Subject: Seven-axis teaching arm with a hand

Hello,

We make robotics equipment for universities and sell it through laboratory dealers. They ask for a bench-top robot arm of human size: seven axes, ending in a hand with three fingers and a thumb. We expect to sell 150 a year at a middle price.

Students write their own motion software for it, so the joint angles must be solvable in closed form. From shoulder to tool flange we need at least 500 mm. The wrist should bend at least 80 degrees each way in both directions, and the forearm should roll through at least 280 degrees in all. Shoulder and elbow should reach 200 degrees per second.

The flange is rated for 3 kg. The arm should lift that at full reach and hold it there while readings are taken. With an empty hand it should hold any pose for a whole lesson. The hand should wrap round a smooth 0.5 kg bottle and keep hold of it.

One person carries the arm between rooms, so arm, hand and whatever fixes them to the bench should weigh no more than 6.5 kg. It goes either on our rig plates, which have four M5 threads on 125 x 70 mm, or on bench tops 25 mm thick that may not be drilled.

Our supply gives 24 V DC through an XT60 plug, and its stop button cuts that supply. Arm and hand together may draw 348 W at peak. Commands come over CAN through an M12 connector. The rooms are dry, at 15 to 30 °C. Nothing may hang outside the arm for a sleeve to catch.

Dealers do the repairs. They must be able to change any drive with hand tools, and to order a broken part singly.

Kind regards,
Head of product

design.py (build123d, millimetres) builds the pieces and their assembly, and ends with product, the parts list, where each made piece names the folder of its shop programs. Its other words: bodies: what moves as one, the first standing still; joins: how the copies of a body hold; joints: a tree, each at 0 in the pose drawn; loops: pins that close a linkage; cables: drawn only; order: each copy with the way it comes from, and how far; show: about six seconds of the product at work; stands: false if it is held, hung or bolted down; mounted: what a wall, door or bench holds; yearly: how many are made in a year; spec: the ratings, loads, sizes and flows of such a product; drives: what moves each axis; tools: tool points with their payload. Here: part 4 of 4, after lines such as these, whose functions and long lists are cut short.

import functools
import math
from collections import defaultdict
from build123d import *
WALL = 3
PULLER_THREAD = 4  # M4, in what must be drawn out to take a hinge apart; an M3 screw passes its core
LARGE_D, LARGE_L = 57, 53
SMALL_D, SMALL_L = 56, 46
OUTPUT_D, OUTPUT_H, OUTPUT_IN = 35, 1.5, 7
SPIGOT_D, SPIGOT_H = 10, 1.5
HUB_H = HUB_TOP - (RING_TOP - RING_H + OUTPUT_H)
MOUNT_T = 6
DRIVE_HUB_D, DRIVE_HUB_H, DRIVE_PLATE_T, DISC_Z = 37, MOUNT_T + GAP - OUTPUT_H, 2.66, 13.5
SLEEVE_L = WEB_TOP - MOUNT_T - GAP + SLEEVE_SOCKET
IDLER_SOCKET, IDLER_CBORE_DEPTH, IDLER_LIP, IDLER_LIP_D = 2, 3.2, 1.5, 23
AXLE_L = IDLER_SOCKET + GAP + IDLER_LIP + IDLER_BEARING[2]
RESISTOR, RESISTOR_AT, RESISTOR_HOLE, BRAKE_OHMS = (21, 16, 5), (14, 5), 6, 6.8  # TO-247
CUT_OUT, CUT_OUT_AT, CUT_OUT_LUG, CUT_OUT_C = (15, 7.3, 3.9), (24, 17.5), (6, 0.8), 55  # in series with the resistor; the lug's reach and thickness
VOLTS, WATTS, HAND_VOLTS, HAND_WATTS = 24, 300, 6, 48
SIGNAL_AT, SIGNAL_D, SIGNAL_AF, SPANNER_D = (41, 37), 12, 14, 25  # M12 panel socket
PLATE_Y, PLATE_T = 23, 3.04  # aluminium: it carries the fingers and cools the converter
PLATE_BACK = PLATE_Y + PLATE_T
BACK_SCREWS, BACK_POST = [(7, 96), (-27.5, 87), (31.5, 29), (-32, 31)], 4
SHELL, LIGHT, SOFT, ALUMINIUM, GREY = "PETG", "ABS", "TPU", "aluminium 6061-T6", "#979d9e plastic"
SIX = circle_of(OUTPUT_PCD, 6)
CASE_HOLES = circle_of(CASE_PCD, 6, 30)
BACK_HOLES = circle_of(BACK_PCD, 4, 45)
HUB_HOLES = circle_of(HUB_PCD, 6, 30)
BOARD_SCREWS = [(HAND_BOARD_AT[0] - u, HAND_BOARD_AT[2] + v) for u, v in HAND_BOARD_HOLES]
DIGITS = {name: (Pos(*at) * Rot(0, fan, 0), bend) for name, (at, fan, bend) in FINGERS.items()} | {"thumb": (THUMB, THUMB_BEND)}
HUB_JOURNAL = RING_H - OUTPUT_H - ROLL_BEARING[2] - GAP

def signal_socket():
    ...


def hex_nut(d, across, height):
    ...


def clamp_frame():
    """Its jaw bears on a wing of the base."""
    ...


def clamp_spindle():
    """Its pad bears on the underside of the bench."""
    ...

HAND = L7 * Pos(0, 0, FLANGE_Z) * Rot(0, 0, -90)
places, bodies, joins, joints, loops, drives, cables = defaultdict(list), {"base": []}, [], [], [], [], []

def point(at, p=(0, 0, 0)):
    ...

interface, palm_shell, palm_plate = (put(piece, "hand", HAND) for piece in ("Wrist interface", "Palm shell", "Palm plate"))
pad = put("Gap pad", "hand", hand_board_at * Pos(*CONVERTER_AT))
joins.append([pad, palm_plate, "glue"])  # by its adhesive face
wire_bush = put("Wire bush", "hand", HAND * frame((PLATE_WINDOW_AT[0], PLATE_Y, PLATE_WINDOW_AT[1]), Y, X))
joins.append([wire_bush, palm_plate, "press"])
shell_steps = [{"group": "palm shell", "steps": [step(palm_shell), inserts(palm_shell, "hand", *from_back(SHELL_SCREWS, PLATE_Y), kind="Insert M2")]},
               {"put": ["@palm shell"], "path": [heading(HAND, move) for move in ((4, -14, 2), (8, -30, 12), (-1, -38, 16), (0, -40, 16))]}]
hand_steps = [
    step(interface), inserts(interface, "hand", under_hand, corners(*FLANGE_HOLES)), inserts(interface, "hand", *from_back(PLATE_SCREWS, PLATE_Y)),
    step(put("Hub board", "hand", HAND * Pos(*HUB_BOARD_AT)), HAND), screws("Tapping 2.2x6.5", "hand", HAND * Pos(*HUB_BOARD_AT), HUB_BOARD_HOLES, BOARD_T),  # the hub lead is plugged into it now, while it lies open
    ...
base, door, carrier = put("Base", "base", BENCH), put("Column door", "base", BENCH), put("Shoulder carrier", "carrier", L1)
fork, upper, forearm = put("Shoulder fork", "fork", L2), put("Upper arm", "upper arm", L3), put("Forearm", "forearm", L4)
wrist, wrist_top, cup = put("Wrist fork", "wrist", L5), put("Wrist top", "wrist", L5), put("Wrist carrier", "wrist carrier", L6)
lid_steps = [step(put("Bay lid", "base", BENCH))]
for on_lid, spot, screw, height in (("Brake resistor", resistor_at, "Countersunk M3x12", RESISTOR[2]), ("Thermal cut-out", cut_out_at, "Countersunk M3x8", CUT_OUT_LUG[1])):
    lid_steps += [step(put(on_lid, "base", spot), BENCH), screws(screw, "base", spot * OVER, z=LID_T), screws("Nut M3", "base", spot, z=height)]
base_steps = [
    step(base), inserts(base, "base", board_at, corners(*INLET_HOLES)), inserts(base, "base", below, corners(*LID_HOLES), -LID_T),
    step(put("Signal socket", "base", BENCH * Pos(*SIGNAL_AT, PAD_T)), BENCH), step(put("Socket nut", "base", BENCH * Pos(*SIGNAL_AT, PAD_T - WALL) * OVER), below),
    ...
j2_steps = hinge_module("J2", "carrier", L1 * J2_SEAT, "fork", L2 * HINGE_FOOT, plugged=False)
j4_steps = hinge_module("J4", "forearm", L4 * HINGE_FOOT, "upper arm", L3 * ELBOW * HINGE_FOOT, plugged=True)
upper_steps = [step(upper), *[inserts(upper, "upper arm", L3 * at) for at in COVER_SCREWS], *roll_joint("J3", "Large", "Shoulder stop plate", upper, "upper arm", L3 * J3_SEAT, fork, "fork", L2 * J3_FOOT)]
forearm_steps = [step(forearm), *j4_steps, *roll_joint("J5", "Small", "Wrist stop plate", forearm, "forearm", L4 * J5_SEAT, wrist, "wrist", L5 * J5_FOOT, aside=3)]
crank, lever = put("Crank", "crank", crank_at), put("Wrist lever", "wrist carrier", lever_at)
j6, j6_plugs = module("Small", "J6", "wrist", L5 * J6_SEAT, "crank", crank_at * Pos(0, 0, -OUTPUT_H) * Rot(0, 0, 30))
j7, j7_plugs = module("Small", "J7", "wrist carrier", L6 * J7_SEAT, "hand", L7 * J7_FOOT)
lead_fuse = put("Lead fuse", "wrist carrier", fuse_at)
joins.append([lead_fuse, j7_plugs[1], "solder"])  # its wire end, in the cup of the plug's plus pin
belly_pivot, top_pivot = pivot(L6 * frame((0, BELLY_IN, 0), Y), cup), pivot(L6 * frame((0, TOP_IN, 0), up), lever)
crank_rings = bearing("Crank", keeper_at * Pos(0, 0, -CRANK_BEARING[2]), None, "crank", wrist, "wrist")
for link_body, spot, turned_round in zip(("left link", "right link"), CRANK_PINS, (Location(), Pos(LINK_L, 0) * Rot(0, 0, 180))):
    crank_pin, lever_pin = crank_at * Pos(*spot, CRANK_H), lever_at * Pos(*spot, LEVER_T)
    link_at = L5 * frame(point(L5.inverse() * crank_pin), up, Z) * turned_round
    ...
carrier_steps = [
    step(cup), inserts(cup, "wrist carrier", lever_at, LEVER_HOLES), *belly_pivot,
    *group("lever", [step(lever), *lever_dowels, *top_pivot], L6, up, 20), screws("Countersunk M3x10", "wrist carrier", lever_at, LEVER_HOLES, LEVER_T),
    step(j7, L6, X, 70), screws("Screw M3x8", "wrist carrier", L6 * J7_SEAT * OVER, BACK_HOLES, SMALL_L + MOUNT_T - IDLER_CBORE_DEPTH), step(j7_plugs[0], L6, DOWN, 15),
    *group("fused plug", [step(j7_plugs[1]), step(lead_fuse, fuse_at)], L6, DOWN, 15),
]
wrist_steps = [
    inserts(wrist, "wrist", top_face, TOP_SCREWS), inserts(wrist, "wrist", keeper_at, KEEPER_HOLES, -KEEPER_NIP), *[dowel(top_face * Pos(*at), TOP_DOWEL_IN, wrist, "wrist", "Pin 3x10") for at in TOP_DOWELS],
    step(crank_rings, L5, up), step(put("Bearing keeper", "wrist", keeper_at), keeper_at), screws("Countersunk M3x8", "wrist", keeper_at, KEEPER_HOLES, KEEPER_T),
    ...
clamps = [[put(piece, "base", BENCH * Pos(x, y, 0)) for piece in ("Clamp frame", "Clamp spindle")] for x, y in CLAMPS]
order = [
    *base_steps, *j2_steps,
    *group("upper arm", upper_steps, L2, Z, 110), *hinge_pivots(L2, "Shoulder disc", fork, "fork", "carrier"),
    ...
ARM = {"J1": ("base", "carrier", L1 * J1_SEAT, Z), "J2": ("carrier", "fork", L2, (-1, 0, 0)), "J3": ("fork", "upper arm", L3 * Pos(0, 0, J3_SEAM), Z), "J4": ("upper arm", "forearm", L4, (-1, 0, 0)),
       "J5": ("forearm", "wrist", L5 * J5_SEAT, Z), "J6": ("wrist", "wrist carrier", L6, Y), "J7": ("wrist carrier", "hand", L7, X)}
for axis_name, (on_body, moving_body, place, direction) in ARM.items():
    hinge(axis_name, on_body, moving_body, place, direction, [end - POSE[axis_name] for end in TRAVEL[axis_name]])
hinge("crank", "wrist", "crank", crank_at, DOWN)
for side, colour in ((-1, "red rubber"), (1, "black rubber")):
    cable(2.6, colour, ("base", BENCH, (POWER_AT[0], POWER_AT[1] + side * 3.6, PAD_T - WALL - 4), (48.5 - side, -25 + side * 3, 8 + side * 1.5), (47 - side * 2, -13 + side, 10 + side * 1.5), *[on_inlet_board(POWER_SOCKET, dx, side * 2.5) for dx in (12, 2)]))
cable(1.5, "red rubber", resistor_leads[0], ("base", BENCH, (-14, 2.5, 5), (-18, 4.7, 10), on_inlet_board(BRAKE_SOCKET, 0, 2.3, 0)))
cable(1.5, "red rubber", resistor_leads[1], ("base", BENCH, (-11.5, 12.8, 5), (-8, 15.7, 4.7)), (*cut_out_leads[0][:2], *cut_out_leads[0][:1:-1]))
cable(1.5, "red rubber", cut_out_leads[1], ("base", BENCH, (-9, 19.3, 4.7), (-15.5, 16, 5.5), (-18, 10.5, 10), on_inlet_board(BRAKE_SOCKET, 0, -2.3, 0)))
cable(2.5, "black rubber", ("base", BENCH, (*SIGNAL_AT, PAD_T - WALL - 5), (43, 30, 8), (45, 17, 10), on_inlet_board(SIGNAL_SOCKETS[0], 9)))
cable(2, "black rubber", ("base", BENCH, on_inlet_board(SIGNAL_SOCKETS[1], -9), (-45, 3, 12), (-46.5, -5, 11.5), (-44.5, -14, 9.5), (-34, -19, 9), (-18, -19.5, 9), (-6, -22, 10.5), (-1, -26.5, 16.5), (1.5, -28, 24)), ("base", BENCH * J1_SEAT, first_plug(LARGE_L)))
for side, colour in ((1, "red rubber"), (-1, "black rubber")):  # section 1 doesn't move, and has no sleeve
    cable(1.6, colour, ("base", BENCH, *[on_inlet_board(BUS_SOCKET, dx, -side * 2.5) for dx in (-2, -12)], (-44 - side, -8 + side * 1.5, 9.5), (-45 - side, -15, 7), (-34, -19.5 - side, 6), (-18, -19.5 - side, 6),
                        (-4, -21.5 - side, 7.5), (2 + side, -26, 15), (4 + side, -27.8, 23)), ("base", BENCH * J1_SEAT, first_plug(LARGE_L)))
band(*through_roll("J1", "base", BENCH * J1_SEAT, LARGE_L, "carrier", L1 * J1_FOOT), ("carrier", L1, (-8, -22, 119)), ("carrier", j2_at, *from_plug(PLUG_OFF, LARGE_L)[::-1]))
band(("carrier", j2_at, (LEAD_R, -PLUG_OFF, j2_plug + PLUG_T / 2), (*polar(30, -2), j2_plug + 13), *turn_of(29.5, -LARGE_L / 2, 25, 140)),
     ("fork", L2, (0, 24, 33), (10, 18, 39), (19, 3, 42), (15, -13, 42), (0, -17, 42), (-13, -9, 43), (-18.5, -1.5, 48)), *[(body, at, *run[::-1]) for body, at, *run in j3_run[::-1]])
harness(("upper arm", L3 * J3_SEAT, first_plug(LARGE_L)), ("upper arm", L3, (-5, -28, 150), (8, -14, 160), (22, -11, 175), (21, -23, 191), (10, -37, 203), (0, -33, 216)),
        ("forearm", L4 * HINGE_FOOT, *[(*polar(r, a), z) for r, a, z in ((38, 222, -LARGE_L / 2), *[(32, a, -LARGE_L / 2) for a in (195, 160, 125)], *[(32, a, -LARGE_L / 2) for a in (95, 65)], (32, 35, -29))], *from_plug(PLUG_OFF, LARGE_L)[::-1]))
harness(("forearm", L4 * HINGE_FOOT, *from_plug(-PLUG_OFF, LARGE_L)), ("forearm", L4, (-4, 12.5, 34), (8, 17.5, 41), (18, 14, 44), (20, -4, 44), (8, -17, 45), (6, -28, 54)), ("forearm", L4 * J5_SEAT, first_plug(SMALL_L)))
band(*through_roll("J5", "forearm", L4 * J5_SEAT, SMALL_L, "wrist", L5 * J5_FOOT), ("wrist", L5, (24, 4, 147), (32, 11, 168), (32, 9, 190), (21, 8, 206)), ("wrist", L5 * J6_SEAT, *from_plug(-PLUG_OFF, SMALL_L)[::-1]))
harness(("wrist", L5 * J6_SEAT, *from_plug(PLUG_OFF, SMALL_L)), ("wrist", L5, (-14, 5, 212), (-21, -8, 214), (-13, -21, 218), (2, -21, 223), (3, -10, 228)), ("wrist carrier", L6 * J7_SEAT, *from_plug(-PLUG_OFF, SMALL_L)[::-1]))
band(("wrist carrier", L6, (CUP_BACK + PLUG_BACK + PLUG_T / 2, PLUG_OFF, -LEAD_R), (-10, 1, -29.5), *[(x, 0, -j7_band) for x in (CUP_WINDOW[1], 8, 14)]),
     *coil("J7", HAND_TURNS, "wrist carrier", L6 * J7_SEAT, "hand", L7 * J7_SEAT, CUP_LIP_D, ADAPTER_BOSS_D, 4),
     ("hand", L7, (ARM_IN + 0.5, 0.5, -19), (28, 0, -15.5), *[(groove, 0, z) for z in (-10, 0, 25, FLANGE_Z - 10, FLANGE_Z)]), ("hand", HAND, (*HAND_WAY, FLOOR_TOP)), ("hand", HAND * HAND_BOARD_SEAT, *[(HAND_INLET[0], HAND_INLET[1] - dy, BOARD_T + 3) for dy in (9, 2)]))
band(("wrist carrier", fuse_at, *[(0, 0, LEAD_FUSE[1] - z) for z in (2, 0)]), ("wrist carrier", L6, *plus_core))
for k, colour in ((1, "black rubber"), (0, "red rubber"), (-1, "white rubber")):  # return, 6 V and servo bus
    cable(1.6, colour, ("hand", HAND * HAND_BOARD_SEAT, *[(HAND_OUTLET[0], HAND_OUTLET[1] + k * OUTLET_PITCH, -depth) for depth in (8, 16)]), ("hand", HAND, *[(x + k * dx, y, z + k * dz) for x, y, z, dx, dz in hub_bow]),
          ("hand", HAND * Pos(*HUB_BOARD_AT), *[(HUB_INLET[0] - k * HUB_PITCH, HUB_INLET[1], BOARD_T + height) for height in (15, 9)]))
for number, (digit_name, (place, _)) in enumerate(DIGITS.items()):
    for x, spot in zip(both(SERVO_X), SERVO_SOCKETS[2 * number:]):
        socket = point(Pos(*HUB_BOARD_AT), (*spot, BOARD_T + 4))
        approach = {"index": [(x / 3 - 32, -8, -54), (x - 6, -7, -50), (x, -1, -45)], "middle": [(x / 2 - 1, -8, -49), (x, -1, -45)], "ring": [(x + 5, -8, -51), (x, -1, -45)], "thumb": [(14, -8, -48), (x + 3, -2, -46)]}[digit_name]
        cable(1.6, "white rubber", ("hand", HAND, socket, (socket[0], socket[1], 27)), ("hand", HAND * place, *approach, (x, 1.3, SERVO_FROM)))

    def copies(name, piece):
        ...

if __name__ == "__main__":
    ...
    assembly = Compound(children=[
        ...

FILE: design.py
        *copies("Signal socket", signal_socket()),  # Signal socket
        *copies("Socket nut", hex_nut(SIGNAL_D, SIGNAL_AF, 2.5)),  # Socket nut
        *copies("Clamp frame", clamp_frame()),  # Clamp frame
        *copies("Clamp spindle", clamp_spindle()),  # Clamp spindle
    ])


def tapped(holes, d, pitch, a, b):
    return [{"male": False, "d": d, "pitch": pitch, "from": [x, y, a], "to": [x, y, b]} for x, y in holes]


def made(name, material=SHELL, finish=GREY, **more):
    return {name: {"folder": name.lower().replace(" ", "_"), "material": material, "finish": finish} | more}


def bought(name, what, **more):
    return {name: {"bought": what} | more}


def module_pieces(size, what, length, grams):
    return (bought(f"{size} module case", what, material=ALUMINIUM, finish="black paint", grams=grams - 40, threads=tapped(CASE_HOLES, 3, 0.5, 0, -7) + tapped(BACK_HOLES, 3, 0.5, -length, 6.5 - length))
            | bought(f"{size} module output", what, material=ALUMINIUM, finish="black paint", grams=40, threads=tapped(SIX, 3, 0.5, OUTPUT_H, OUTPUT_H - 7)))


SERVO, BALL_LINK, ROLL = "serial bus servo SCS0009 6 V 1 A 0.22 N m with horn", "M2 push rod with two ball links", "thin-section ball bearing 6710-ZZ 50x62x6"
pieces = [
    *[made(name) for name in ("Base", "Column door", "Shoulder carrier", "Shoulder fork", "Shoulder disc", "Upper arm", "Elbow disc")],
    *[made(name, LIGHT) for name in ("Forearm", "Wrist fork", "Wrist top", "Wrist carrier", "Hand adapter", "Wrist interface", "Gimbal", "First segment", "Tip segment", "Back cover")],
    *[made(name, SOFT) for name in ("Palm shell", "First cover", "Tip cover")],  # Shore 80 A; the maker prints them, here they are moulded
    made("Elbow cover", finish="#666b6e plastic"), *[made(name, finish="#3a3c3e plastic") for name in ("Ring clip", "Hub clip", "Wire bush")],
    *[made(name, LIGHT, "#3a3c3e plastic") for name in ("Front frame", "Rear frame")],
    *[made(name, ALUMINIUM, "aluminium") for name in ("Crank", "Wrist lever", "Tip link", "Drive plate", "Pressure plate", "Bay lid")], made("Wrist link", ALUMINIUM, "#a4a8aa paint"),
    *[made(name, ALUMINIUM, "black anodised aluminium") for name in ("Bearing ring", "Base stop plate", "Shoulder stop plate", "Wrist stop plate", "Bearing keeper")],
    *[made(name, ALUMINIUM, "aluminium", threads=tapped([(0, 0)], PULLER_THREAD, 0.7, length, 0)) for name, length in (("Drive sleeve", SLEEVE_L), ("Idler axle", AXLE_L))],
    made("Palm plate", ALUMINIUM, "black anodised aluminium", threads=[{"male": False, "d": 2, "pitch": 0.4, "from": [x, PLATE_BACK, z], "to": [x, PLATE_Y, z]} for x, z in BACK_SCREWS + BOARD_SCREWS]),
    made("Roll hub", ALUMINIUM, "aluminium", threads=tapped(HUB_HOLES, 4, 0.7, HUB_H, HUB_JOURNAL)),
    made("Drive hub", ALUMINIUM, "aluminium", threads=tapped([(0, 0)], 3, 0.5, DRIVE_HUB_H, -SPIGOT_H)),
    made("Idler plate", ALUMINIUM, "black anodised aluminium", threads=tapped([(0, 0)], 3, 0.5, MOUNT_T - IDLER_SOCKET, 0)),
    *[made(name, "FR4", "green") for name in ("Inlet board", "Hub board", "Hand board")],
    module_pieces("Large", "joint actuator 4340, 24 V 8 A, 40 N m peak, brushless motor with 40:1 planetary gearing, two encoders and CAN driver", LARGE_L, 362),
    module_pieces("Small", "joint actuator 4310, 24 V 7.5 A, brushless motor with 10:1 planetary gearing, two encoders and CAN driver", SMALL_L, 300),
    bought("Servo case", SERVO, material="ABS", finish="#2c3036 plastic", grams=12), bought("Servo output", SERVO, material="acetal (POM)", finish="white plastic", grams=1),
    bought("Ball rod", BALL_LINK, material="PA6", finish="black plastic", grams=0.8), bought("Rod ball", BALL_LINK, material="brass C360", finish="brass", grams=0.3),
    bought("Roll bearing inner", ROLL, material="bearing steel 100Cr6", grams=13), bought("Roll bearing outer", ROLL, material="bearing steel 100Cr6", grams=21),
    *[bought(f"Crank bearing {half}", "thin-section ball bearing 6809-ZZ 45x58x7", material="bearing steel 100Cr6", grams=grams) for half, grams in (("inner", 16), ("outer", 23))],
    *[bought(f"{kind} bearing {half}", f"BEARING {number}") for kind, number in (("Idler", 6803), ("Pivot", 695)) for half in ("inner", "outer")],
    *[bought(f"Screw {size}", f"ISO4762 {size}", finish="blackened steel") for size in ("M2x8", "M3x6", "M3x8", "M3x10", "M3x12", "M4x16")],
    *[bought(f"Countersunk {size}", f"ISO10642 {size}") for size in ("M3x8", "M3x10", "M3x12", "M3x18")], bought("Countersunk M3x16", "ISO10642 M3x16", finish="zinc steel"),
    *[bought(f"Tapping {size}", f"TAPPING {size}") for size in ("2x9", "2.2x6.5", "2.2x9.5")],
    bought("Large washer M3", "large washer ISO 7093, 3.2x9x0.8", material="stainless steel 304", grams=0.35),
    bought("Spacer M2", "round spacer 2.2x5x2.5", material="PA6", finish="white plastic", grams=0.05),
    bought("Gap pad", "thermal gap pad 14x16x3, 3 W/m K, adhesive on one face", material="silicone", finish="#8fa3b8 rubber", grams=1.9),
    bought("Insert M2", "INSERT M2x4"), bought("Insert M3", "INSERT M3x5"), bought("Nut M3", "ISO4032 M3"), bought("Pivot pin", "ISO2338 5x12"), bought("Hub pin", "ISO2338 5x14"), bought("Pin 3x10", "ISO2338 3x10"),
    *[bought(f"Pin 2x{length}", f"hinge pin 2x{length}, knurled at one end", material="stainless steel 304", grams=length / 40) for length in (8, 14)],  # the knurl isn't drawn
    bought("Link bush", "flanged plain bush 5x7x5", material="acetal (POM)", finish="#3a3c3e plastic", grams=0.2),
    bought("Post bush", "plain bush 6x7x8", material="acetal (POM)", finish="#3a3c3e plastic", grams=0.1),
    bought("Brake resistor", f"thick-film power resistor TO-247, {BRAKE_OHMS} ohm 100 W", material="bakelite", finish="black plastic", grams=4),
    bought("Thermal cut-out", f"bimetal thermal cut-out with screw lug, opens at {CUT_OUT_C} C, 24 V DC 6 A", material="steel DC01", finish="nickel", grams=2),
    bought("Bus plug", "keyed right-angle plug XT30 2+2, 24 V 15 A", material="PA6", finish="black plastic", grams=2),
    bought("Lead fuse", "wire-ended subminiature fuse 3 A 125 V time-lag, in a shrink sleeve 4x10", material="bakelite", finish="black plastic", grams=0.4),
    bought("Power inlet", "flanged panel connector XT60, 24 V 30 A", material="PA6", finish="#c0281e plastic", grams=6),
    bought("Signal socket", "panel socket M12 A-coded, 5 pins, for CAN", material="zinc", finish="nickel", grams=6, threads=[{"male": True, "d": SIGNAL_D, "pitch": 1, "from": [0, 0, 0], "to": [0, 0, -WALL - 5]}]),
    bought("Socket nut", "panel nut M12x1", material="brass C360", finish="nickel", grams=1.5, threads=tapped([(0, 0)], SIGNAL_D, 1, 0, 2.5)),
    bought("Clamp frame", "C-clamp 50 mm with aluminium frame", material=ALUMINIUM, finish="black paint", grams=109),
    bought("Clamp spindle", "C-clamp 50 mm with aluminium frame", material="steel C45", finish="zinc steel", grams=60),
]


def move(seconds, bend=0, spread=0, **turns):
    hand = {f"{name} bend": bend for name in DIGITS} | {"thumb swing": 0, "index swing": spread, "middle swing": 0, "ring swing": -spread}
    return {"move": dict.fromkeys(ARM, 0) | turns | hand, "seconds": seconds}


product = {
    "name": "BoxArm B1 seven-axis arm with four-digit hand",
    "yearly": 150,
    "pieces": {name: entry for some in pieces for name, entry in some.items()},
    "bodies": bodies,
    "joins": joins,
    "joints": sorted(joints, key=lambda joint: joint["name"] not in ARM),
    "loops": loops,
    "drives": sorted(drives, key=lambda drive: (drive["joint"] not in ARM, drive["joint"])),
    "tools": [{"on": "Hand adapter-1", "at": point(HAND), "payload_kg": 3}],  # the flange's rating; the hand itself grips 0.5 kg
    "cables": cables,
    "order": order,
    "stands": False,
    "mounted": [base, *[spindle for _, spindle in clamps]],  # the clamps squeeze the wings onto a bench top that isn't drawn
    "show": [
        move(1.3, J1=35, J2=12, J4=-20, J7=-8),
        move(1.6, J1=-40, J2=-25, J3=30, J4=-45, J6=-35, J7=-45),
        move(1.2, -26, J1=-40, J2=-25, J3=30, J4=-45, J5=80, J6=40, J7=-45),
        move(1, -26, 12, J1=-40, J2=-25, J4=-45, J7=-45),
        move(1.4),
    ],
    "spec": {"grams": 3920 + 416 + 2 * 169, "volts": VOLTS, "watts": WATTS + HAND_WATTS},  # arm, hand and, by estimate, two clamps; peak watts
}
